**Hand-over after a visit to a window maker**

They need a dual-arm casement window operator for sill mounting. A crank indoors swings a side-hinged sash: one arm runs in a track under the sash, the other pulls at a bracket near the hinge edge. Their present source is closing. They want 200,000 a year of this hand, and the other hand will follow.

**Use**
- Sashes 700 to 900 mm wide on 330 mm sliding hinges. They open 80° or more, in at most 18 turns.
- 22 N on a 70 mm crank moves the sash against 30 N at the free edge of the widest one, averaged over the travel, both ways.
- 60 N on the crank against a stuck sash bends nothing. Gusts must not turn the crank.
- 8,000 cycles, with condensation, rain and coastal air.
- Before fitting, the track arm's tip droops 2 mm at most.

**Room**
- Body: 150 mm along the sill, 45 mm indoors of the frame face with the shaft, 35 mm outdoors, 40 mm high.
- Arms: 28 mm between sill and sash.
- Mass: 0.9 kg at most.

**Must fit**
- Sill holes for #8 flat-head screws: 22.7, 39 and 55.3 mm each side of the middle, 24.5 mm outdoors of the frame face; two more at 55.3 mm, 11.3 mm outdoors.
- A wall on the sill, 1.2 mm high, 1.5 to 11 mm outdoors.
- Crank: 8.7 mm spline, 12 teeth, set screw behind it. The trim cover brings the shaft out 40.5 mm off the middle, rising 30° from the sill.
- Track: 14 mm wide, its middle 40.5 mm outdoors when shut; its slider snaps onto a 6.35 mm pin. Bracket post: 5.8 mm.

**Price**
Works cost of 5.50 euros at most.

**Our means**
Press shop, moulding, turning, die casting, gear cutting, wire heading, grinding, heat treatment, plating, painting and assembly. Outside we can buy forgings, extrusions, springs, powder-metal parts, rubber and fasteners.

---

**What the sash asks of the crank**

I start with moments. 30 N at the edge of a 900 mm sash is 27 N m. I lay out the arms on 330 mm hinges for a full 90° of opening, and the main gear then turns 288°. Averaged over the travel it must give 27 × 90/288 = 8.4 N m.

The layout also shows how the arms share the work. From shut to half open the track arm turns 63° and the other arm 48°; from there to fully open they turn 18° and 89°. Gearing both arms to the crank at fixed ratios would fight the hinges. So I use a differential. A sun gear turns freely on the main pivot, and a planet wheel on the long track arm carries the second arm. The sash then decides how the motion divides.

With 20 teeth on the sun and 19 on the planet, the planet arm gets 0.95 of the sun's moment, and the long arm 1.95 the other way. The opening takes 288/360 × 20 = 16 turns. A pair with 24 and 23 teeth would need about 19 for the same arm motion, over the limit of 18.

**A shaft that rises 30°**

The cover fixes the shaft's slope. A level worm would need a joint between it and the crank, which costs pieces. I slope the worm itself and cut the sun's teeth helical to suit. The worm is single-start, module 1.5, on a 14 mm pitch diameter, so its lead angle is 6.15° and the sun's helix is 30 − 6.15 = 23.85°.

Two starts would halve the turns, but the lead angle becomes 12.4°, and the thread alone would then need a friction of tan 12.4° × cos 20° = 0.21 to hold the sash. One start needs 0.10. Friction at the thrust faces helps, and I estimate that the whole drive holds down to 0.07.

The price is effort. At a friction of 0.12 I estimate 9.4 N m at the sun when opening and 7.8 when closing, where the thrust rubs on a larger collar.

**When the sash is stuck**

60 N on the crank is 4.2 N m. Leaving out friction in its bores, the worm's thrust on the collar is about 4,200/(7 × tan 13.4° + 0.12 × 5.8) = 1,800 N. At the tip it is about the same once that friction is counted. Should the bushing's PTFE halve the friction at the collar, the thrust there is about 2,100 N, but the sun still gets most when opening. The sun gets about 9.4 × 60/22 = 26 N m, which is 1,560 N at its 16.4 mm pitch radius. The long arm's share, 1.95 × 26 = 51 N m, puts about 200 N on the stud, 258 mm out. Fully open, the link's pull on the planet's pivot raises that to about 250 N. The planet arm's 25 N m meets the link at its worst when shut, where the link's line passes only 32 mm from the planet's pivot: about 780 N.

I estimate a contact pressure of 2,300 MPa on the worm's flanks in ordinary use. That rules out sintered gears. Worm, sun and planet are 16MnCr5, with a 0.4 mm case at 58 HRC. Our hobs cut whole wheels, so the planet is a full wheel with a hexagonal hub, pressed through its arm and staked.

**Arms that cross under the sash**

The arms point opposite ways when shut and cross on the way open, so they need separate planes. Above the sill come the long arm, the planet arm and the link; the highest point of the link is 24.4 mm up. Shut, they span about 435 mm, well inside a 700 mm sash.

The long arm is 3 mm strip. Where its dogleg ends it is 21 mm wide, and 250 N at 203 mm gives 230 MPa in its plane. The helical teeth also push sideways and bend the root; with that I estimate up to 600 MPa. Plain S355 would yield, so both arms are C45 hardened to 40 HRC, good for about 1,100 MPa. The link carries mainly push and pull and stays soft S355, 2.5 mm thick. All three come from progressive dies, then get phosphate and paint.

The long arm and sun share one steel bearing, 13.92 mm across. Its journal is 0.12 mm longer than the two together. A washer on the journal's end shoulder closes the stack, so the lip that is flared over it doesn't set the play. Across the 22 mm flange, 0.12 mm lets the tip droop 258 × 0.12/22 = 1.4 mm.

The bearing and the three rivets (stud, planet rivet and elbow rivet) are cold formed from C10C wire and zinc plated. The bearing's journal and shoulders are ground in one plunge.

**Two castings**

The body is a housing and a base, both zinc die castings. Aluminium would save about 0.24 kg, but the mass limit doesn't need it, and hot-chamber zinc suits thin walls and this volume. The roof is 2 mm thick. The flange is cored 3.5 mm deep from below, between the screw bosses.

Screws between the castings would add pieces and threads. Instead the housing's two hollow posts pass through the base and are swaged over, their heads recessed 0.5 mm behind the sill face. A third post holds the bearing, whose ends are pressed into recesses of both castings.

The base has mirrored worm seats and bearing recesses, so one mould serves both hands. The worm's tube runs down into the housing's roof, so the die needs no side core; its 9 mm bore is drilled and reamed.

The worm's collar runs on a bushing of PTFE-filled acetal and its tip in a closed, oil-filled bronze cup, so neither end rubs on zinc under thrust. With plain acetal, closing falls about 7% short of the moment needed. The collar is the place to save friction: its mean radius of 5.8 mm is over twice the tip's, so with half the friction it still brakes more than the tip does. My sums keep 0.12 there until a test shows what the PTFE saves. The cup is a bought powder-metal part. Strip, wire, acetal, zinc and grease are bought too.

**Putting it together**

I build with the sill face up.
1. Rivet the stud into the long arm. Stake the planet gear in its arm, and rivet the link on.
2. Put the long arm, sun and washer on the bearing, and flare its lip. Bring the planet into mesh and rivet it to the long arm.
3. Lay the bushing in the housing, feed the worm out through it and the tube, slide on the tip bush, and grease.
4. Lower the arm group over the centre post, turning the sun into the worm's thread. Swage that post.
5. Lay on the base and swage the end posts.

**Check against the brief**

- Opening 80°: met, 90° on the layout. Turns: met, 16 of at most 18.
- 30 N at the edge for 22 N on the crank: opening about 33 N before friction in the arms' joints and the track, so to be tested. Closing about 28 N, **missed**. At a friction of 0.15 both fall short, at about 27 and 22 N. Less friction in the thread would cost the hold on the sash, so before release the gears must go to 22 and 21 teeth: about 288/360 × 22 = 17.6 turns and 7.8 × 22/20 = 8.6 N m when closing, for a tenth more load on the arms when the sash is stuck. That barely covers the 8.4 N m needed, before whatever the bushing's PTFE saves, so a test must show both the 30 N and the hold. At 0.15 opening would give only about 27 × 22/20 = 30 N before friction in the arms' joints and the track, and closing would still miss, at about 22 × 22/20 = 24 N, so the grease has to be one that stays near 0.12. The larger gears put the planet's pivot 35.3 mm from the main pivot instead of 32.0, and the main pivot 1.6 mm further from the worm. With its present dogleg the long arm would then clear the base's spare worm seat by only about 0.5 mm when shut, instead of 2 mm. So the arms' layout on the hinges, the dogleg and the stops have to be worked out anew. The model doesn't have this change yet: it still has 20 and 19 teeth.
- 60 N against a stuck sash: the stresses I have worked out for the arms lie below yield, but the planet rivet's bending under side thrust isn't settled. Nor is the pressure on the worm's flanks, which rises to about 2,300 × ∛(60/22) = 3,200 MPa. Both have to be worked out before release. To be tested.
- Gusts: should hold down to a friction of 0.07. To be tested with the grease.
- 8,000 cycles and corrosion: to be tested.
- Droop: 1.6 mm of 2 as drawn, 1.4 mm from the pivot's play and about 0.2 mm from the arm's own weight. Not yet shown for every piece: the play may reach only 1.8 × 22/258 = 0.15 mm, so the tolerances of strip, paint, gear and journal must be set to keep it there.
- Body: met. 135.6 of 150 mm along the sill, 39.6 of 45 mm indoors with the shaft, 30.6 of 35 mm outdoors, 33.6 of 40 mm high.
- Under the sash: met, 24.4 of 28 mm.
- Mass: met, about 0.7 of 0.9 kg (castings 0.4, arms and link 0.2, the rest 0.1).
- Sill holes, sill wall, spline, shaft position, slider pin and bracket post: met. 4.6 mm holes on the given centres, a slot 1.5 mm deep over the 1.2 mm wall, 12 teeth on 8.7 mm, 40.5 mm off the middle at 30°, a 6.35 mm pin, and a 6 mm hole for the 5.8 mm post.
- Track: met, the pin stands 258.3 × sin 10.84° − 8 = 40.6 mm outdoors when shut, for 40.5.
- Cost: not costed. It has to be worked out piece by piece against the 5.50 euros before release. The shared base, the swaged posts, the soft link and the lack of a shaft joint serve it.

Two weak spots remain. Backlash and bearing play add up to an estimated 2.1° at the sun, which lets the free edge of an open 900 mm sash move about 13 mm. And the planet arm's eye passes the shut track by only about 1 mm, if the track runs that far. Both stay open: I have to ask the window maker how much play the sash may have and where the track ends. If need be, the backlash and fits must be tightened, and the elbow moved away from the track.

design.py (build123d, millimetres) builds the pieces and their assembly, and ends with product, the parts list, where each made piece names the folder of its shop programs. Its other words: bodies: what moves as one, the first standing still; joins: how the copies of a body hold; joints: a tree, each at 0 in the pose drawn; holds_by: the pair that keeps a setting, or hand, or load; stops: copies that meet at the end of a range; couples: gears, screws, belts and cables; followers: pushed along until they touch; order: each copy with the way it comes from, and how far; show: about six seconds of the product at work; stands: false if it is held, hung or bolted down; mounted: what a wall, door or bench holds; set: formed after fitting; pushed: stays until it is moved on; part_of: the larger machine; yearly: how many are made in a year; spec: the ratings, loads, sizes and flows of such a product; lead: screwed in along its way.

FILE: design.py
"""Dual-arm casement window operator for sill mounting, lying with its sill face up."""
from math import acos, asin, atan, copysign, cos, degrees, pi, radians, sin, tan

from build123d import *


DRAFT, WALL = 1.5, 2.0
ARM_T, LINK_T, BEND_R = 3.0, 2.5, 4.5
END_PLAY, FIT = 0.12, 0.08  # the bearing's journal is this much longer than sun and long arm; play of shafts in their bores
RIVET_PLAY, PUNCHED = 0.25, 0.1  # end play on the rivets; a punched and painted bore is this much wider than a ground one
PRESS = 0.04  # the bearing's ends over their recesses, and each side of the planet's hub over its hole

# Gearing: right-hand worm, left-hand sun, right-hand planet
MODULE, PRESSURE, BACKLASH = 1.5, 20, 0.06
SUN_TEETH, PLANET_TEETH = 20, 19
SUN_T, PLANET_T = 4.8, 5.6  # the thicker planet keeps its arm clear of the sun
WORM_D, SLOPE = 14.0, 30
WORM_X, SUN_Y = 40.5, -8.0
LEAD_ANGLE = degrees(asin(MODULE / WORM_D))
LEAD = pi * MODULE / cos(radians(LEAD_ANGLE))
HELIX = SLOPE - LEAD_ANGLE
SUN_R, PLANET_R = (MODULE * teeth / 2 / cos(radians(HELIX)) for teeth in (SUN_TEETH, PLANET_TEETH))
CENTRES = SUN_R + PLANET_R
SUN_X = WORM_X - WORM_D / 2 - SUN_R

# Heights above the floor
MID = 20.6  # middle of the sun gear
SUN_Z = MID - SUN_T / 2
LONG_Z = SUN_Z + SUN_T + END_PLAY / 3
PLANET_Z = LONG_Z - RIVET_PLAY / 2 - PLANET_T - ARM_T
LINK_Z = PLANET_Z - RIVET_PLAY / 2 - LINK_T
FACE, SILL = MID + 6.8, MID + 13  # the base's inner and outer face
ROOF = MID - 9.5  # inside of the housing

# Worm, along its axis from the middle of the thread toward the tip
NECK_D, NECK = 6.5, (-26.0, -29.3)
SPLINE_D, SPLINES, SHAFT_END = 8.7, 12, -34.3  # 11/32 in crank spline
SPLINE_ROOT, SPLINE_FLOOR, SPLINE_FLANK = 6.6, 0.4, 25  # its V grooves
THREAD_L, RELIEF_D, TIP_END, END_FLOAT = 11.0, 10.0, 10.0, 0.15
COLLAR_D, COLLAR_T, SHOULDER = 13.0, 1.5, -11.5
BORE_D, TIP_BORE, TUBE_D, TUBE_END = 9.0, 7.0, 14.0, -23.5
BUSH_T, BUSH_TOP = 2.0, 7.0
CUP_D, CUP_MOUTH, CUP_END, CUP_PLAY = 10.0, 6.5, 12.0, 0.05  # the tip bush
SHAFT_D, TIP_D, CUP_FLOOR = BORE_D - FIT, TIP_BORE - FIT, TIP_END + END_FLOAT
CREST_R, ROOT_R = WORM_D / 2 + MODULE, WORM_D / 2 - 1.25 * MODULE
GROOVE_W = LEAD / 2 + BACKLASH - 2.5 * MODULE * tan(radians(PRESSURE))  # at the root
WORM_ROOM, BUSH_SEAT = CREST_R + 0.5, SHOULDER - BUSH_T
WORM_AXIS = Plane((WORM_X, SUN_Y, MID), x_dir=(1, 0, 0), z_dir=(0, cos(radians(SLOPE)), sin(radians(SLOPE))))

# Housing and base in plan; y = 0 is the face that meets the window frame
HALF_W, DEPTH = 67.8, 34.5
SIDE, CORNER, CORNER_R = (65.4, -13.5), (60.0, -29.3), 14.0
RIM, SEAM, LEDGE = 1.4, 0.35, 1.2
BEVEL_Y, BEVEL = (-29.7, -20.0), 16
LAND = SILL - (BEVEL_Y[1] - BEVEL_Y[0]) * tan(radians(BEVEL))
NOTCH_Y, NOTCH_H = (-13.0, -7.0), 1.5
FLANGE_X, FLANGE_Y, FLANGE_TAPER, FLANGE_R = 64.2, 30.6, 0.8, 7.5
SCREW_D, SINK_D, SINK_ANGLE, BOSS_D = 4.6, 8.6, 82, 11.2  # #8 flat-head screws
SINK_H = (SINK_D - SCREW_D) / 2 / tan(radians(SINK_ANGLE / 2))
ROW_X, ROW_Y = (22.7, 39.0, 55.3), (24.5, 11.3)
SCREWS = [(s * x, ROW_Y[0]) for s in (-1, 1) for x in ROW_X] + [(s * ROW_X[-1], ROW_Y[1]) for s in (-1, 1)]
SLOT_Y, SLOT_H = (0.3, 12.0), 1.5
FIELD_X, FIELD_Y, FIELD_H = 54.2, (14.2, 28.6), 3.5
TRAY_X, TRAY_Y, TRAY_H, RIB = 46.5, (-25.0, -6.0), 2.9, 2.5  # the hollow in the inner face
POCKET_W, POCKET_Y, POCKET_H, POCKET_RAMP = 9.0, (4.0, 12.8), 4.2, 45
SEAT_X, SEAT_W, SEAT_Y, SEAT_H = WORM_X + 0.5, 16.0, (-5.0, 7.0), 4.0  # thicker on the side that the worm is pushed to
CRADLE_W, CRADLE_Y, BRACE_X = 5.0, (-4.0, 5.5), WORM_ROOM + 1.4
POSTS = [(-54.3, -9.5), (54.3, -9.5)]
POST_HOLE, HEAD_D, HEAD_H, RECESS_D, RECESS_H = 4.0, 12.4, 1.5, 14.5, 2.0
POST_D, STEM_D, STEM_HOLE = 9.0, 7.0, 7.45

# Main pivot
PIVOT_D, FLANGE_D, BEARING_TOP = 14.0, 22.0, FACE + 2.2  # the flange's knurl, which bites into the zinc, is drawn smooth
JOURNAL_Z = (SUN_Z - END_PLAY / 3, LONG_Z + ARM_T + END_PLAY / 3)
WASHER_D, WASHER_BORE, WASHER_T = 22.0, 12.0, 1.5
WASHER_Z = JOURNAL_Z[0] - WASHER_T
LIP_D, LIP_T, SPIGOT_D, SPIGOT_Z = 13.6, 0.9, 10.0, MID - 8.7
BOSS_R, BOSS_TOP = 7.6, SPIGOT_Z + 2.7
BEARING_BORE, CENTRE_D, SWAGE_D, SWAGE_H, SWAGE_Z = 6.4, 6.0, 8.5, 1.4, FACE - 1

# Long arm: x along its straight edge, from the main pivot; corners are (x, y, radius)
LONG_ANGLE, STUD_AT = 141, (255.2, -39.7)
LONG_CORNERS = [(-13, 13, 12), (-13, -13, 12), (21, -13, 6), (32.2, -44.7, 23), (260.2, -44.7, 4.4), (260.2, -34.8, 4.4),
                (180, -27.9, 300), (52.5, -23.5, 4), (39.7, 13, 12)]
LONG_STEP = (154.0, 1.2, 10)  # start, drop, angle
STUD_TAIL = (5.5, 0.9)
STUD_D, STUD_L, STUD_SHANK = 6.35, 7.0, 4.0  # 1/4 in pin for the track's slider
SNAP_D, SNAP_Z = 5.2, (-4.5, -2.5)  # the groove into which the slider snaps

# Planet arm: x along its straight part, from the planet rivet
PLANET_ANGLE, ELBOW_AT, EYE_R, HUB_R = 117, (105.8, 29.2), 6.6, 15.0
PLANET_CORNERS = [(-13.4, 6.6), (0, 0), (14.9, 0), (14.9, 17.6, 5), (106, 22.7), (106, 32.1), (2.5, 38.6, 22)]
PLANET_BORE, RIVET_SHANK, RIVET_HEAD, RIVET_TAIL = 10.0, 8.0, (15.0, 2.6), (11.0, 0.8)
HEX_AF, HEX_D, STAKE_BORE, STAKE_D, STAKE_T = 19.0, 20.6, 15.6, 22.5, 0.9  # the planet's hub and its staked rim
PLANET_TURN = (LONG_ANGLE + 180 + (LONG_ANGLE % (360 / SUN_TEETH) * SUN_TEETH - 180) / PLANET_TEETH
               - degrees((MID - PLANET_Z - ARM_T - PLANET_T / 2) * tan(radians(HELIX)) / PLANET_R))  # puts the teeth in mesh

# Link: x from the elbow
LINK_ANGLE, LINK_L, LINK_W, LINK_HOLE, LINK_SINK = 139.7, 96.0, 11.0, 6.0, 7.0
LINK_END = 5.5  # leaves one thickness of metal beyond the hole
LINK_STEP = (16.5, 2.5, 22)
ELBOW_SINK, ELBOW_TAIL = 8.2, 7.5
ELBOW_D, ELBOW_SHANK, ELBOW_HEAD = 5.8, 4.6, (9.5, 1.8)


def rounded(corners):
    """A face through corners (x, y) or (x, y, radius)."""
    with BuildSketch() as face:
        with BuildLine():
            Polyline(*[c[:2] for c in corners], close=True)
        make_face()
        for x, y, *r in corners:
            if any(r):
                fillet(face.vertices().sort_by_distance((x, y, 0))[0], r[0])
    return face.face()


def patch(x, width, ys, r):
    """A rectangle with round corners about x, between two values of y."""
    return rounded([(x - width / 2, ys[0], r), (x + width / 2, ys[0], r), (x + width / 2, ys[1], r), (x - width / 2, ys[1], r)])


def disc(d, at=(0, 0)):
    return Pos(*at) * Face(Wire.make_circle(d / 2))


def turned(corners):
    """A solid of revolution about z through corners (r, z) or (r, z, radius)."""
    with BuildPart() as solid:
        with BuildSketch(Plane.XZ):
            add(rounded(corners))
        revolve(axis=Axis.Z)
    return solid.part


def drafted(face, z0, z1, angle=DRAFT, r=0):
    """The face laid at z0 and drawn to z1, narrowing as it goes; r rounds the edge at z1."""
    prism = Solid.extrude(Pos(Z=z0) * face, (0, 0, z1 - z0))
    sides = prism.faces().sort_by(Axis.Z)[1:-1]
    prism = prism.draft(sides, Plane.XY.offset(z0), angle if z1 > z0 else -angle)
    return prism.fillet(r, prism.edges().group_by(Axis.Z)[-(z1 > z0)]) if r else prism


def across(corners):
    """A prism along x through corners (y, z)."""
    return Solid.extrude(Plane.YZ.offset(-100) * rounded(corners), (200, 0, 0))


def plan(inset=0.0):
    """The housing's outline at its rim, moved in by inset; it runs on behind the frame face."""
    with BuildSketch() as face:
        with BuildLine():
            side = ThreePointArc((HALF_W, 0), SIDE, CORNER)
            ThreePointArc((-CORNER[0], CORNER[1]), (0, -DEPTH), CORNER)
            behind = JernArc(side @ 0, -(side % 0), side.radius, 6)
            mirror([side, behind], Plane.YZ)
            Line(behind @ 1, (-(behind @ 1).X, (behind @ 1).Y))
        make_face()
        fillet(face.vertices().group_by(Axis.Y)[0], CORNER_R)
        if inset:
            offset(amount=-inset, kind=Kind.INTERSECTION)
    return face.face()


def over_sill():
    """All that lies above the sill face."""
    return across([(60, SILL), (BEVEL_Y[1], SILL), (BEVEL_Y[0], LAND), (-60, LAND), (-60, SILL + 30), (60, SILL + 30)])


def trough(r, start, end, up, reach=16):
    """A channel along the worm's axis with its round side up (1) or down (-1), and drafted walls."""
    x, y, flare = r * cos(radians(DRAFT)), -up * r * sin(radians(DRAFT)), reach * tan(radians(DRAFT))
    with BuildPart() as channel:
        with BuildSketch(WORM_AXIS.offset(start)):
            with BuildLine():
                ThreePointArc((-x, y), (0, -up * r), (x, y))
                Polyline((x, y), (x + flare, y + up * reach), (-x - flare, y + up * reach), (-x, y))
            make_face()
        extrude(amount=end - start, dir=WORM_AXIS.z_dir)
    return channel.part


def make_base():
    # One base serves both hands, so it has two worm seats and two bearing recesses
    inset = RIM + SEAM + (SILL - FACE) * tan(radians(DRAFT))
    x = FLANGE_X - FLANGE_TAPER
    with BuildSketch() as outline:
        add(plan(inset))
        add(patch(0, 200, (0, 40), 0), mode=Mode.SUBTRACT)
        add(rounded([(FLANGE_X, 0), (x, FLANGE_Y, FLANGE_R), (-x, FLANGE_Y, FLANGE_R), (-FLANGE_X, 0)]))
    with BuildSketch() as field:
        add(patch(0, 2 * FIELD_X, FIELD_Y, 0))
        add([disc(BOSS_D, at) for at in SCREWS], mode=Mode.SUBTRACT)
        fillet(field.vertices(), 0.85)
    with BuildSketch() as tray:
        add(patch(0, 2 * TRAY_X, TRAY_Y, 0))
        add([disc(FLANGE_D + 2 * RIB, (s * SUN_X, SUN_Y)) for s in (-1, 1)], mode=Mode.SUBTRACT)
        add([disc(RECESS_D + 2 * RIB, at) for at in POSTS], mode=Mode.SUBTRACT)
        fillet(tray.vertices(), 1.2)
    with BuildPart() as seat:
        add(trough(WORM_ROOM, SHOULDER, THREAD_L / 2 + 1.5, 1))
        add(trough(CUP_D / 2 + CUP_PLAY, 0, CUP_END, 1))
    with BuildPart() as pocket:
        add(drafted(patch(0, POCKET_W, POCKET_Y, 1.5), SILL, SILL - POCKET_H, 8, 0.6))
        split(bisect_by=Plane(Pos(0, POCKET_Y[0] + 1, SILL - SLOT_H) * Rot(X=-POCKET_RAMP)))
    with BuildPart() as base:
        add(drafted(outline.face(), FACE, SILL))
        add(over_sill(), mode=Mode.SUBTRACT)
        # The front edge is rounded
        fillet([e for e in base.edges().filter_by(GeomType.LINE, reverse=True) if e.center().Z > FACE + 1 and e.center().Y < BEVEL_Y[1]], 0.8)
        add([drafted(field.face(), SILL, SILL - FIELD_H, 6, 0.4), drafted(tray.face(), FACE, FACE + TRAY_H, 3, 0.6)], mode=Mode.SUBTRACT)
        # Slot for the sill's raised wall
        add(across([(SLOT_Y[0], SILL), (SLOT_Y[0] + 0.8, SILL - SLOT_H, 0.8), (SLOT_Y[1] - 0.8, SILL - SLOT_H, 0.8), (SLOT_Y[1], SILL)]), mode=Mode.SUBTRACT)
        # Seat and stop for the worm's tip bush, the ramped pocket behind them, and the bearing's recess
        for s in (-1, 1):
            add(drafted(patch(s * SEAT_X, SEAT_W, SEAT_Y, 2), FACE, FACE - SEAT_H, 3, 0.5))
            add(Pos((s - 1) * WORM_X, 0) * seat.part, mode=Mode.SUBTRACT)
            add(Pos(s * WORM_X, 0) * pocket.part, mode=Mode.SUBTRACT)
            add(drafted(disc(FLANGE_D - PRESS, (s * SUN_X, SUN_Y)), FACE, BEARING_TOP + 0.3, 0.5, 0.3), mode=Mode.SUBTRACT)
        for at in POSTS:
            add(drafted(disc(RECESS_D, at), SILL, SILL - RECESS_H, 10, 0.5), mode=Mode.SUBTRACT)
            add(drafted(disc(STEM_HOLE, at), FACE, SILL), mode=Mode.SUBTRACT)
        with Locations(*SCREWS):
            add(turned([(0, FACE), (SINK_D / 2, FACE), (SCREW_D / 2, FACE + SINK_H), (SCREW_D / 2 + 0.1, SILL), (0, SILL)]), mode=Mode.SUBTRACT)
    return base.part


def behind_frame():
    """All that lies behind the housing's open side."""
    lean = tan(radians(DRAFT))
    return across([(-10 * lean, SILL + 10), (40 * lean, SILL - 40), (60, SILL - 40), (60, SILL + 10)])


def notches():
    """Notches in the rim, into which the trim cover snaps."""
    return across([(NOTCH_Y[0], SILL), (NOTCH_Y[0] + 1, SILL - NOTCH_H), (NOTCH_Y[1] - 1, SILL - NOTCH_H), (NOTCH_Y[1], SILL)])


def housing_outside():
    # The housing as a solid block, with the sloping hump and tube over the worm
    with BuildPart() as hump:
        add(trough(WORM_ROOM + WALL, BUSH_SEAT - WALL, 2, -1))
        add(trough(TUBE_D / 2, TUBE_END, BUSH_SEAT, -1))
        split(bisect_by=Plane.XY.offset(ROOF), keep=Keep.BOTTOM)
    with BuildPart() as block:
        add(drafted(plan(), SILL, ROOF - WALL))
        fillet(block.edges().group_by(Axis.Z)[0].filter_by(GeomType.CIRCLE), 3)
        add(hump.part)
        add(behind_frame(), mode=Mode.SUBTRACT)
    return block.part


def cradle():
    # The housing's half of the tip bush's seat, tied to the end post; the thread passes over it as the worm goes in
    with BuildSketch() as ribs:
        add(patch(WORM_X, CRADLE_W, CRADLE_Y, 1))
        add(patch(WORM_X + BRACE_X / 2, BRACE_X, (-RIB, 0), 0))
        add(patch(WORM_X + BRACE_X, RIB, (POSTS[1][1] - 3, 0), 1))
    with BuildPart() as seat:
        add(drafted(ribs.face(), ROOF, MID - 1))
        add(trough(WORM_ROOM, BUSH_SEAT, 2 * CUP_END, -1), mode=Mode.SUBTRACT)
    return seat.part


def end_post(swaged):
    """A hollow post; as cast, its stem stands up straight and loose in the base's hole, which it fills when it is swaged."""
    seat, hole, stem = SILL - RECESS_H, POST_HOLE / 2, STEM_D / 2
    head = [(STEM_HOLE / 2, FACE), (STEM_HOLE / 2 - (seat - FACE) * tan(radians(DRAFT)), seat), (HEAD_D / 2, seat), (HEAD_D / 2, seat + 0.6, 0.5),
            (stem, seat + HEAD_H, 3), (hole, seat + HEAD_H, 0.6)]
    straight = [(stem + 0.1, FACE), (stem - 0.15, seat + 6), (hole + 0.1, seat + 6)]
    return turned([(POST_D / 2 + 1.5, ROOF - 1), (POST_D / 2 + 1.5, ROOF), (POST_D / 2 + 0.25, ROOF, 0.8), (POST_D / 2, FACE),
                   *(head if swaged else straight), (hole - 0.25, MID + 1, 0.8), (0, MID + 1), (0, ROOF - 1)])


def centre_post(swaged):
    # The boss that takes the bearing's small end, and the post through the bearing
    r, recess = CENTRE_D / 2, (SPIGOT_D - PRESS) / 2
    head = [(SWAGE_D / 2, SWAGE_Z), (SWAGE_D / 2, SWAGE_Z + SWAGE_H, 1), (0, SWAGE_Z + SWAGE_H)]
    straight = [(r - 0.25, SWAGE_Z + 3.1), (0, SWAGE_Z + 3.1)]
    return turned([(0, ROOF), (BOSS_R + 0.7, ROOF), (BOSS_R + 0.1, ROOF + 0.6, 1), (BOSS_R, BOSS_TOP), (recess, BOSS_TOP, 0.4),
                   (recess - 0.02, SPIGOT_Z, 0.3), (r, SPIGOT_Z, 0.3), (r - 0.2, SWAGE_Z), *(head if swaged else straight)])


def make_housing(swaged=True, bored=True):
    with BuildPart() as room:
        add(drafted(plan(RIM + LEDGE), FACE, ROOF))
        fillet(room.edges().group_by(Axis.Z)[0].filter_by(GeomType.CIRCLE), 1)
        add(drafted(plan(RIM), SILL, FACE))
        add(trough(WORM_ROOM, BUSH_SEAT, 2, -1, reach=8))
        # Inner end of the worm's tube, and two ribs that keep the bushing from turning; the outer one braces its post
        add(trough(TUBE_D / 2, TUBE_END - 4, BUSH_SEAT, 1), mode=Mode.SUBTRACT)
        for s, end, top in ((-1, -16, MID - 3), (1, POSTS[1][1] - 1, FACE - 1)):
            add(drafted(patch(WORM_X + s * BRACE_X, RIB + 0.1, (-DEPTH, end), 1), ROOF - 1, top), mode=Mode.SUBTRACT)
        # End posts, and the ribs that tie all three posts to the walls
        for x, y in POSTS:
            add(Pos(x, y) * end_post(swaged), mode=Mode.SUBTRACT)
            add(drafted(patch(x + copysign(9, x), 12, (y - RIB / 2, y + RIB / 2), 0), ROOF - 1, FACE), mode=Mode.SUBTRACT)
        add(drafted(patch(SUN_X, RIB, (-DEPTH, SUN_Y - SPIGOT_D / 2 - 1), 0), ROOF - 1, BOSS_TOP - 0.5), mode=Mode.SUBTRACT)
    with BuildPart() as housing:
        add(housing_outside())
        add([room.part, over_sill(), notches()], mode=Mode.SUBTRACT)
        add(cradle())
        # The end posts' stems, and the cores under them
        for at in POSTS:
            add(Pos(*at) * end_post(swaged).split(Plane.XY.offset(FACE)))
            add(drafted(disc(POST_D - 2 * WALL, at), ROOF - WALL, MID - 1, 2, 1), mode=Mode.SUBTRACT)
        with Locations((SUN_X, SUN_Y)):
            add(centre_post(swaged))
        if bored:
            with BuildSketch(WORM_AXIS.offset(SHOULDER)):
                Circle(BORE_D / 2)
            extrude(amount=SHAFT_END - SHOULDER, mode=Mode.SUBTRACT)
    return housing.part


def worm_outline():
    """The turned shape, from the tip to the crank end."""
    half, collar = THREAD_L / 2, SHOULDER + COLLAR_T
    return [(TIP_D / 2 - 0.3, TIP_END), (TIP_D / 2, TIP_END - 0.3), (TIP_D / 2, half + 0.4, 0.5), (CREST_R - 1.5, half + 0.4), (CREST_R, half - 0.5),
            (CREST_R, -half + 0.5), (RELIEF_D / 2, -half - 0.8), (RELIEF_D / 2, collar + 0.5), (RELIEF_D / 2 + 0.5, collar), (COLLAR_D / 2, collar), (COLLAR_D / 2, SHOULDER),
            (SHAFT_D / 2, SHOULDER, 0.5), (SHAFT_D / 2, NECK[0] + 1.2), (NECK_D / 2, NECK[0]), (NECK_D / 2, NECK[1]),
            (SPLINE_D / 2, NECK[1] - 1.2), (SPLINE_D / 2, SHAFT_END + 0.6), (SPLINE_D / 2 - 0.6, SHAFT_END)]


def make_worm():
    out = CREST_R + 0.3
    wide = GROOVE_W / 2 + (out - ROOT_R) * tan(radians(PRESSURE))
    mouth = SPLINE_FLOOR / 2 + 2 * tan(radians(SPLINE_FLANK))
    with BuildPart() as groove:
        with BuildLine():
            path = Helix(LEAD, LEAD, WORM_D / 2)
        with BuildSketch(Plane.XZ):
            add(rounded([(ROOT_R, -GROOVE_W / 2), (out, -wide), (out, wide), (ROOT_R, GROOVE_W / 2)]))
        sweep(path=path, is_frenet=True)
    with BuildPart() as worm:
        add(turned([(0, TIP_END), *worm_outline(), (0, SHAFT_END)]))
        for turn in range(-2, 2):
            add(Pos(Z=(turn + 0.25) * LEAD) * Rot(Z=-90) * groove.part, mode=Mode.SUBTRACT)
        with BuildSketch(Plane.XY.offset(SHAFT_END)):
            with PolarLocations(SPLINE_ROOT / 2, SPLINES):
                add(rounded([(0, -SPLINE_FLOOR / 2), (2, -mouth), (2, mouth), (0, SPLINE_FLOOR / 2)]))
        extrude(amount=NECK[1] - SHAFT_END, mode=Mode.SUBTRACT)
    return worm.part

def make_bushing():
    # Thrust plate between the worm's collar and the housing
    r = WORM_ROOM - 0.15
    with BuildPart() as bushing:
        with BuildSketch():
            Circle(r)
            add(rounded([(r, 0), (r, -BUSH_TOP, 1.5), (-r, -BUSH_TOP, 1.5), (-r, 0)]))
            add(patch(0, 3 * r, (-3 * r, -BUSH_TOP), 0), mode=Mode.SUBTRACT)
            Circle(BORE_D / 2 + 0.1, mode=Mode.SUBTRACT)
        extrude(amount=BUSH_T)
        chamfer(bushing.faces().sort_by(Axis.Z)[-1].inner_wires()[0].edges(), 0.5)
    return bushing.part


def tip_bush_outline():
    with BuildSketch() as outline:
        Circle(WORM_ROOM - CUP_PLAY)
        with Locations((0, WORM_ROOM)):
            SlotCenterToCenter(2 * WORM_ROOM, CUP_D, rotation=90, mode=Mode.INTERSECT)
        fillet(outline.vertices().group_by(Axis.Y)[-1], 1)
    return outline.face()


def make_tip_bush():
    # Closed bearing and thrust face for the worm's tip; the base's seat keys it, and its foot stands on the housing's cradle
    with BuildPart() as bush:
        extrude(Pos(Z=CUP_MOUTH) * tip_bush_outline(), CUP_END - CUP_MOUTH, dir=(0, 0, 1))
        extrude(Pos(Z=CUP_MOUTH) * disc(TIP_BORE), CUP_FLOOR - CUP_MOUTH, mode=Mode.SUBTRACT)
    return bush.part

def helical(teeth, radius, hand, width):
    """A wheel that stands on z = 0; half-way up, a tooth stands on +x."""
    pressure = atan(tan(radians(PRESSURE)) / cos(radians(HELIX)))
    base, root, tip = radius * cos(pressure), radius - 1.25 * MODULE, radius + MODULE
    twist = hand * width * tan(radians(HELIX)) / radius
    involute = lambda a: tan(a) - a
    half = lambda r: pi / 2 / teeth - BACKLASH / 2 / radius + involute(pressure) - involute(acos(min(base / r, 1)))
    flank = [(r, half(r)) for r in (base + (tip - base) * k / 4 for k in range(5))]
    with BuildSketch() as section:
        with BuildLine():
            for k in range(teeth):
                at = lambda r, a: (r * cos(a + 2 * pi * k / teeth - twist / 2), r * sin(a + 2 * pi * k / teeth - twist / 2))
                for s in (-1, 1):
                    Spline(at(root, s * half(base)), *[at(r, s * a) for r, a in flank])
                RadiusArc(at(tip, half(tip)), at(tip, -half(tip)), tip)
                RadiusArc(at(root, 2 * pi / teeth - half(base)), at(root, half(base)), root)
        make_face()
    return Solid.extrude_linear_with_rotation(section.face(), (0, 0, 0), (0, 0, width), degrees(twist))


def make_sun_gear():
    with BuildPart() as gear:
        add(helical(SUN_TEETH, SUN_R, -1, SUN_T))
        Hole(PIVOT_D / 2)
    return gear.part


def hub_outline(over=0.0):
    """A hexagon with its corners turned off."""
    with BuildSketch() as outline:
        RegularPolygon((HEX_AF + over) / 2, 6, major_radius=False)
        Circle((HEX_D + over) / 2, mode=Mode.INTERSECT)
    return outline.face()


STAKED_RIM = [(STAKE_BORE / 2, -ARM_T), (STAKE_D / 2, -ARM_T), (STAKE_D / 2, -ARM_T - STAKE_T, 0.6), (STAKE_BORE / 2, -ARM_T - STAKE_T, 0.3)]


def make_planet_gear(rim=STAKED_RIM):
    # A whole wheel whose hub is pressed through its arm and staked, since the hob cuts no sector on an arm's root
    with BuildPart() as gear:
        add(helical(PLANET_TEETH, PLANET_R, 1, PLANET_T))
        extrude(hub_outline(2 * PRESS), ARM_T, dir=(0, 0, -1))
        add(turned(rim))
        Hole(PLANET_BORE / 2)
    return gear.part


def bearing_outline(lip, stock=0.0):
    """The sleeve's outside from its small end, and the hollow for the centre post's head; lip: the corners of the washer's seat."""
    journal, step, flange = (PIVOT_D - FIT) / 2 + stock, JOURNAL_Z[0] - stock, JOURNAL_Z[1] - stock
    return [(SPIGOT_D / 2, SPIGOT_Z, 0.4), *lip, (lip[-1][0], step), (journal, step), (journal, flange), (FLANGE_D / 2, flange),
            (FLANGE_D / 2, BEARING_TOP, 0.6), (SWAGE_D / 2 + 1, BEARING_TOP), (SWAGE_D / 2 + 0.8, SWAGE_Z)]


def make_bearing():
    # Flanged sleeve of three diameters; the lip clamps the washer on the journal's shoulder, so sun and long arm stay free
    lip = [(SPIGOT_D / 2, WASHER_Z - LIP_T), (LIP_D / 2, WASHER_Z - LIP_T, 0.6), (LIP_D / 2, WASHER_Z), (WASHER_BORE / 2, WASHER_Z)]
    with BuildPart() as bearing:
        add(turned([(0, SPIGOT_Z), *bearing_outline(lip), (0, SWAGE_Z)]))
        Hole(BEARING_BORE / 2)
    return bearing.part


def make_washer():
    # Takes the sun's side thrust
    with BuildPart() as washer:
        extrude(disc(WASHER_D), WASHER_T)
        Hole(WASHER_BORE / 2)
    return washer.part


def stepped(thickness, start, drop, angle):
    """A wide strip along x with a step in it."""
    run, shift, inner, outer = drop / tan(radians(angle)), thickness * tan(radians(angle / 2)), BEND_R, BEND_R + thickness
    side = rounded([(-30, 0), (start, 0, inner), (start + run, -drop, outer), (300, -drop), (300, thickness - drop),
                    (start + run + shift, thickness - drop, inner), (start + shift, thickness, outer), (-30, thickness)])
    return Solid.extrude(Plane.XZ.offset(60) * side, (0, 120, 0))


LONG_HOLES = [((0, 0), PIVOT_D + PUNCHED), ((CENTRES, 0), RIVET_SHANK), (STUD_AT, STUD_SHANK)]


def make_long_arm():
    with BuildPart() as arm:
        with BuildSketch():
            add(rounded(LONG_CORNERS))
            add([disc(d, at) for at, d in LONG_HOLES], mode=Mode.SUBTRACT)
        extrude(amount=10, both=True)
        add(stepped(ARM_T, *LONG_STEP), mode=Mode.INTERSECT)
    return arm.part


def planet_arm_outline():
    with BuildSketch() as outline:
        add([rounded(PLANET_CORNERS), disc(2 * HUB_R), disc(2 * EYE_R, ELBOW_AT)])
        fillet(outline.vertices().sort_by_distance((ELBOW_AT[0] - EYE_R, ELBOW_AT[1] + 3, 0))[0], 5)
    return outline.face()


def hub_hole():
    return Rot(Z=PLANET_TURN - PLANET_ANGLE) * hub_outline()


def make_planet_arm():
    with BuildPart() as arm:
        extrude(planet_arm_outline(), ARM_T, dir=(0, 0, 1))
        extrude(hub_hole(), ARM_T, dir=(0, 0, 1), mode=Mode.SUBTRACT)
        with Locations((*ELBOW_AT, ARM_T)):
            CounterSinkHole(ELBOW_SHANK / 2, ELBOW_SINK / 2, counter_sink_angle=90)
    return arm.part


def link_outline():
    with BuildSketch() as outline:
        with BuildLine():
            half, end = LINK_W / 2, LINK_L + LINK_END
            ThreePointArc((end - 1.7, half), (end, 0), (end - 1.7, -half))
            ThreePointArc((0, half), (-half, 0), (0, -half))
            for y in (-half, half):
                Line((0, y), (end - 1.7, y))
        make_face()
        fillet(outline.vertices().group_by(Axis.X)[-1], 2.5)
    return outline.face()


LINK_HOLES = [((0, 0), LINK_HOLE), ((LINK_L, 0), LINK_HOLE)]


def make_link():
    with BuildPart() as link:
        with BuildSketch():
            add(link_outline())
            add([disc(d, at) for at, d in LINK_HOLES], mode=Mode.SUBTRACT)
        extrude(amount=10, both=True)
        add(stepped(LINK_T, *LINK_STEP), mode=Mode.INTERSECT)
        # Lead-in for the post of the sash's bracket
        with Locations((LINK_L, 0, LINK_T - LINK_STEP[1])):
            CounterSinkHole(LINK_HOLE / 2, LINK_SINK / 2, counter_sink_angle=90)
    return link.part


def shoulder_rivet(head, shoulder, length):
    """Head and shoulder of a rivet; the shoulder ends at z = 0, against the arm that it is set in."""
    (d, h), r = head, shoulder / 2
    return [(0, -length - h), (d / 2, -length - h, 0.8), (d / 2, -length), (r, -length), (r, 0)]


def peened(shank, tail):
    """A shank through an arm, and the head set on it."""
    d, h = tail
    return [(shank / 2, 0), (shank / 2, ARM_T), (d / 2, ARM_T), (d / 2, ARM_T + h, 0.8 * h), (0, ARM_T + h)]


PLANET_RIVET = shoulder_rivet(RIVET_HEAD, PLANET_BORE - FIT - PRESS, PLANET_T + ARM_T + RIVET_PLAY)  # the hub's bore closes as it is pressed in
ELBOW_RIVET = shoulder_rivet(ELBOW_HEAD, ELBOW_D, LINK_T + RIVET_PLAY)
STUD = [(0, -STUD_L), (STUD_D / 2 - 0.8, -STUD_L, 0.5), (STUD_D / 2, 1.5 - STUD_L), (STUD_D / 2, 0)]  # its end leads in at under 30 degrees


def make_planet_rivet():
    with BuildPart() as rivet:
        add(turned(PLANET_RIVET + peened(RIVET_SHANK, RIVET_TAIL)))
    return rivet.part


def make_elbow_rivet():
    """Set flush in the countersink of the planet arm's eye."""
    land, edge = (ARM_T - (ELBOW_SINK - d) / 2 for d in (ELBOW_SHANK, ELBOW_TAIL))
    with BuildPart() as rivet:
        add(turned(ELBOW_RIVET + [(ELBOW_SHANK / 2, 0), (ELBOW_SHANK / 2, land), (ELBOW_TAIL / 2, edge), (ELBOW_TAIL / 2, ARM_T, 0.3), (0, ARM_T)]))
    return rivet.part


def snap_groove():
    return turned([(SNAP_D / 2, SNAP_Z[0]), (STUD_D, SNAP_Z[0]), (STUD_D, SNAP_Z[1]), (SNAP_D / 2, SNAP_Z[1])])


def make_stud():
    with BuildPart() as stud:
        add(turned(STUD + peened(STUD_SHANK, STUD_TAIL)))
        add(snap_groove(), mode=Mode.SUBTRACT)
    return stud.part


ON_PIVOT = Pos(SUN_X, SUN_Y)
ON_LONG = ON_PIVOT * Rot(Z=LONG_ANGLE)
ON_RIVET = Pos((ON_LONG * Pos(CENTRES, 0)).position)
ON_PLANET = ON_RIVET * Rot(Z=PLANET_ANGLE)
ON_ELBOW = Pos((ON_PLANET * Pos(*ELBOW_AT)).position)

if __name__ == "__main__":
    assembly = Compound(children=[
        Location() * make_base(),  # Base-1
        Location() * make_housing(),  # Housing-1
        WORM_AXIS.location * make_worm(),  # Worm-1
        WORM_AXIS.location * Pos(Z=BUSH_SEAT) * make_bushing(),  # Bushing-1
        WORM_AXIS.location * make_tip_bush(),  # Tip bush-1
        ON_PIVOT * make_bearing(),  # Bearing-1
        ON_PIVOT * Pos(Z=WASHER_Z) * make_washer(),  # Washer-1
        ON_PIVOT * Pos(Z=SUN_Z) * make_sun_gear(),  # Sun gear-1
        ON_LONG * Pos(Z=LONG_Z) * make_long_arm(),  # Long arm-1
        ON_LONG * Pos(*STUD_AT, LONG_Z - LONG_STEP[1]) * make_stud(),  # Stud-1
        ON_RIVET * Pos(Z=LONG_Z) * make_planet_rivet(),  # Planet rivet-1
        ON_RIVET * Pos(Z=PLANET_Z + ARM_T) * Rot(Z=PLANET_TURN) * make_planet_gear(),  # Planet gear-1
        ON_PLANET * Pos(Z=PLANET_Z) * make_planet_arm(),  # Planet arm-1
        ON_ELBOW * Pos(Z=PLANET_Z) * make_elbow_rivet(),  # Elbow rivet-1
        ON_ELBOW * Pos(Z=LINK_Z) * Rot(Z=LINK_ANGLE) * make_link(),  # Link-1
    ])


def window(long_arm, planet_arm, elbow):
    """The gears are a differential, and the sash shares out their motion: joint values for so many degrees of each arm."""
    swing = (planet_arm - long_arm) * PLANET_TEETH / SUN_TEETH
    return {"crank": round((swing - long_arm) * SUN_TEETH), "swing": round(swing, 1), "elbow": elbow}


# Sash at 0, 45 and 90 degrees on 13 in hinges; shut, its 14 wide track lies along y = 40.5, beyond the planet arm
SHUT, AJAR, OPEN = window(37, -115, -24), window(-26, -67, -119), window(-44, 22, -158)
FOLDED, CROSSED = window(41.1, -122.2, 0), window(-62.4, 23.6, 0)  # off the window, with both arms at their stops
RANGE = {joint: [FOLDED[joint], CROSSED[joint]] for joint in ("crank", "swing")}
RANGE["elbow"] = [-204, 135.7]
UP, DOWN = [0, 0, 1], [0, 0, -1]
PIVOT, RIVET, ELBOW = ([*tuple(place.position)[:2], z] for place, z in ((ON_PIVOT, MID), (ON_RIVET, MID), (ON_ELBOW, LINK_Z)))
BRONZE, GREY, DULL = "#423934 paint", "#a39d8b paint", "#6c6a62 steel"  # the last is zinc plate with a dull passivation
GEAR_STEEL, ARM_STEEL, STRIP, WIRE = "case-hardening steel 16MnCr5", "steel C45", "structural steel S355", "cold-heading steel C10C"

product = {
    "name": "Dual-arm casement window operator",
    "yearly": 200000,
    "pieces": {
        "Base": {"folder": "base", "material": "zinc", "finish": BRONZE},
        "Housing": {"folder": "housing", "material": "zinc", "finish": BRONZE, "set": True},
        "Worm": {"folder": "worm", "material": GEAR_STEEL, "finish": "zinc steel"},
        "Bushing": {"folder": "bushing", "material": "PTFE-filled acetal (POM)", "finish": "black plastic"},
        "Tip bush": {"folder": "tip_bush", "material": "sintered bronze", "finish": "bronze"},
        "Washer": {"folder": "washer", "material": ARM_STEEL, "finish": "zinc steel"},
        "Bearing": {"folder": "bearing", "material": WIRE, "finish": "zinc steel", "set": True},
        "Sun gear": {"folder": "sun_gear", "material": GEAR_STEEL, "finish": "zinc steel"},
        "Planet gear": {"folder": "planet_gear", "material": GEAR_STEEL, "finish": "zinc steel", "set": True},
        "Long arm": {"folder": "long_arm", "material": ARM_STEEL, "finish": GREY},
        "Planet arm": {"folder": "planet_arm", "material": ARM_STEEL, "finish": GREY},
        "Link": {"folder": "link", "material": STRIP, "finish": GREY},
        "Stud": {"folder": "stud", "material": WIRE, "finish": DULL, "set": True},
        "Planet rivet": {"folder": "planet_rivet", "material": WIRE, "finish": "zinc steel", "set": True},
        "Elbow rivet": {"folder": "elbow_rivet", "material": WIRE, "finish": DULL, "set": True},
    },
    "bodies": {
        "frame": ["Base-1", "Housing-1", "Bushing-1", "Tip bush-1", "Bearing-1", "Washer-1"],
        "worm": ["Worm-1"],
        "sun": ["Sun gear-1"],
        "long arm": ["Long arm-1", "Stud-1", "Planet rivet-1"],
        "planet arm": ["Planet gear-1", "Planet arm-1", "Elbow rivet-1"],
        "link": ["Link-1"],
    },
    "joins": [["Housing-1", "Base-1", "stake"], ["Housing-1", "Bearing-1", "stake"], ["Bearing-1", "Housing-1", "press"], ["Bearing-1", "Base-1", "press"],
              ["Bearing-1", "Washer-1", "stake"], ["Planet gear-1", "Planet arm-1", "press"], ["Planet gear-1", "Planet arm-1", "stake"],
              ["Stud-1", "Long arm-1", "stake"], ["Planet rivet-1", "Long arm-1", "stake"], ["Elbow rivet-1", "Planet arm-1", "stake"]],
    "joints": [
        {"name": "crank", "type": "hinge", "on": "frame", "moves": "worm", "at": WORM_AXIS.origin, "axis": WORM_AXIS.z_dir, "range": RANGE["crank"]},
        {"name": "sun", "type": "hinge", "on": "frame", "moves": "sun", "at": PIVOT, "axis": UP},
        # In use the sash holds the swing and the elbow; off the window both turn freely
        {"name": "swing", "type": "hinge", "on": "sun", "moves": "long arm", "at": PIVOT, "axis": UP, "range": RANGE["swing"], "holds_by": "load"},
        {"name": "planet", "type": "hinge", "on": "long arm", "moves": "planet arm", "at": RIVET, "axis": UP},
        {"name": "elbow", "type": "hinge", "on": "planet arm", "moves": "link", "at": ELBOW, "axis": UP, "range": RANGE["elbow"], "holds_by": "load"},
    ],
    "couples": [
        {"follows": "sun", "drive": "crank", "ratio": -1 / SUN_TEETH, "between": ["Sun gear-1", "Worm-1"]},
        {"follows": "planet", "drive": "swing", "ratio": SUN_TEETH / PLANET_TEETH, "between": ["Planet gear-1", "Sun gear-1"]},
    ],
    "stops": [{"joint": "elbow", "at": end, "between": ["Link-1", "Housing-1"]} for end in RANGE["elbow"]],
    # The arms follow no cam: when one meets its stop the differential moves the other, and when both have, the crank stops
    "followers": [{"joint": "swing", "between": pair, "pushed": True}
                  for pair in (["Long arm-1", "Base-1"], ["Planet arm-1", "Housing-1"], ["Planet arm-1", "Washer-1"])],
    "order": [
        {"group": "arms", "steps": [
            {"put": ["Long arm-1"]},
            {"put": ["Stud-1"], "from": DOWN, "travel": 15},
            {"group": "drag arm", "steps": [
                {"put": ["Planet arm-1"]},
                {"put": ["Planet gear-1"], "from": UP, "travel": 10},
                {"put": ["Link-1"], "from": DOWN, "travel": 10},
                {"put": ["Elbow rivet-1"], "from": DOWN, "travel": 15}]},
            {"put": ["Bearing-1"], "from": UP, "travel": 20},
            {"put": ["Sun gear-1"], "from": DOWN, "travel": 15},
            {"put": ["Washer-1"], "from": DOWN, "travel": 15},
            {"put": ["@drag arm"], "from": ON_LONG.x_axis.direction, "travel": 20},
            {"put": ["Planet rivet-1"], "from": DOWN, "travel": 20}]},
        {"put": ["Housing-1"]},
        {"put": ["Bushing-1"], "from": WORM_AXIS.z_dir, "travel": 45},
        {"put": ["Worm-1"], "from": WORM_AXIS.z_dir, "travel": 65},  # worm, gears and pivots are greased here; the grease is not drawn
        {"put": ["Tip bush-1"], "from": WORM_AXIS.z_dir, "travel": 15},
        {"put": ["@arms"], "from": UP, "travel": 30, "lead": -2 * pi * SUN_R / tan(radians(HELIX)), "at": PIVOT},
        {"put": ["Base-1"], "from": UP, "travel": 20},
    ],
    "show": [{"move": SHUT, "seconds": 1.6}, {"move": AJAR, "seconds": 1.7, "steady": True}, {"move": OPEN, "seconds": 1.7, "steady": True},
             {"move": window(0, 0, 0), "seconds": 1.2}],
    "spec": {"size": [230, 228, None],
             "work": [{"drive": "crank", "by": "hand", "out": "sun", "travel": 290, "newtons": 8000}],  # N mm, from 22 N on a 70 mm crank
             "loads": [{"joint": "crank", "newton_metres": 1.5}, {"on": "Stud-1", "newtons": 70, "way": [-0.74, -0.67, 0]},
                       {"on": "Link-1", "newtons": 260, "way": [-0.76, 0.65, 0]}]},
    "stands": False,
    "mounted": ["Base-1"],
    "part_of": "casement window",
}
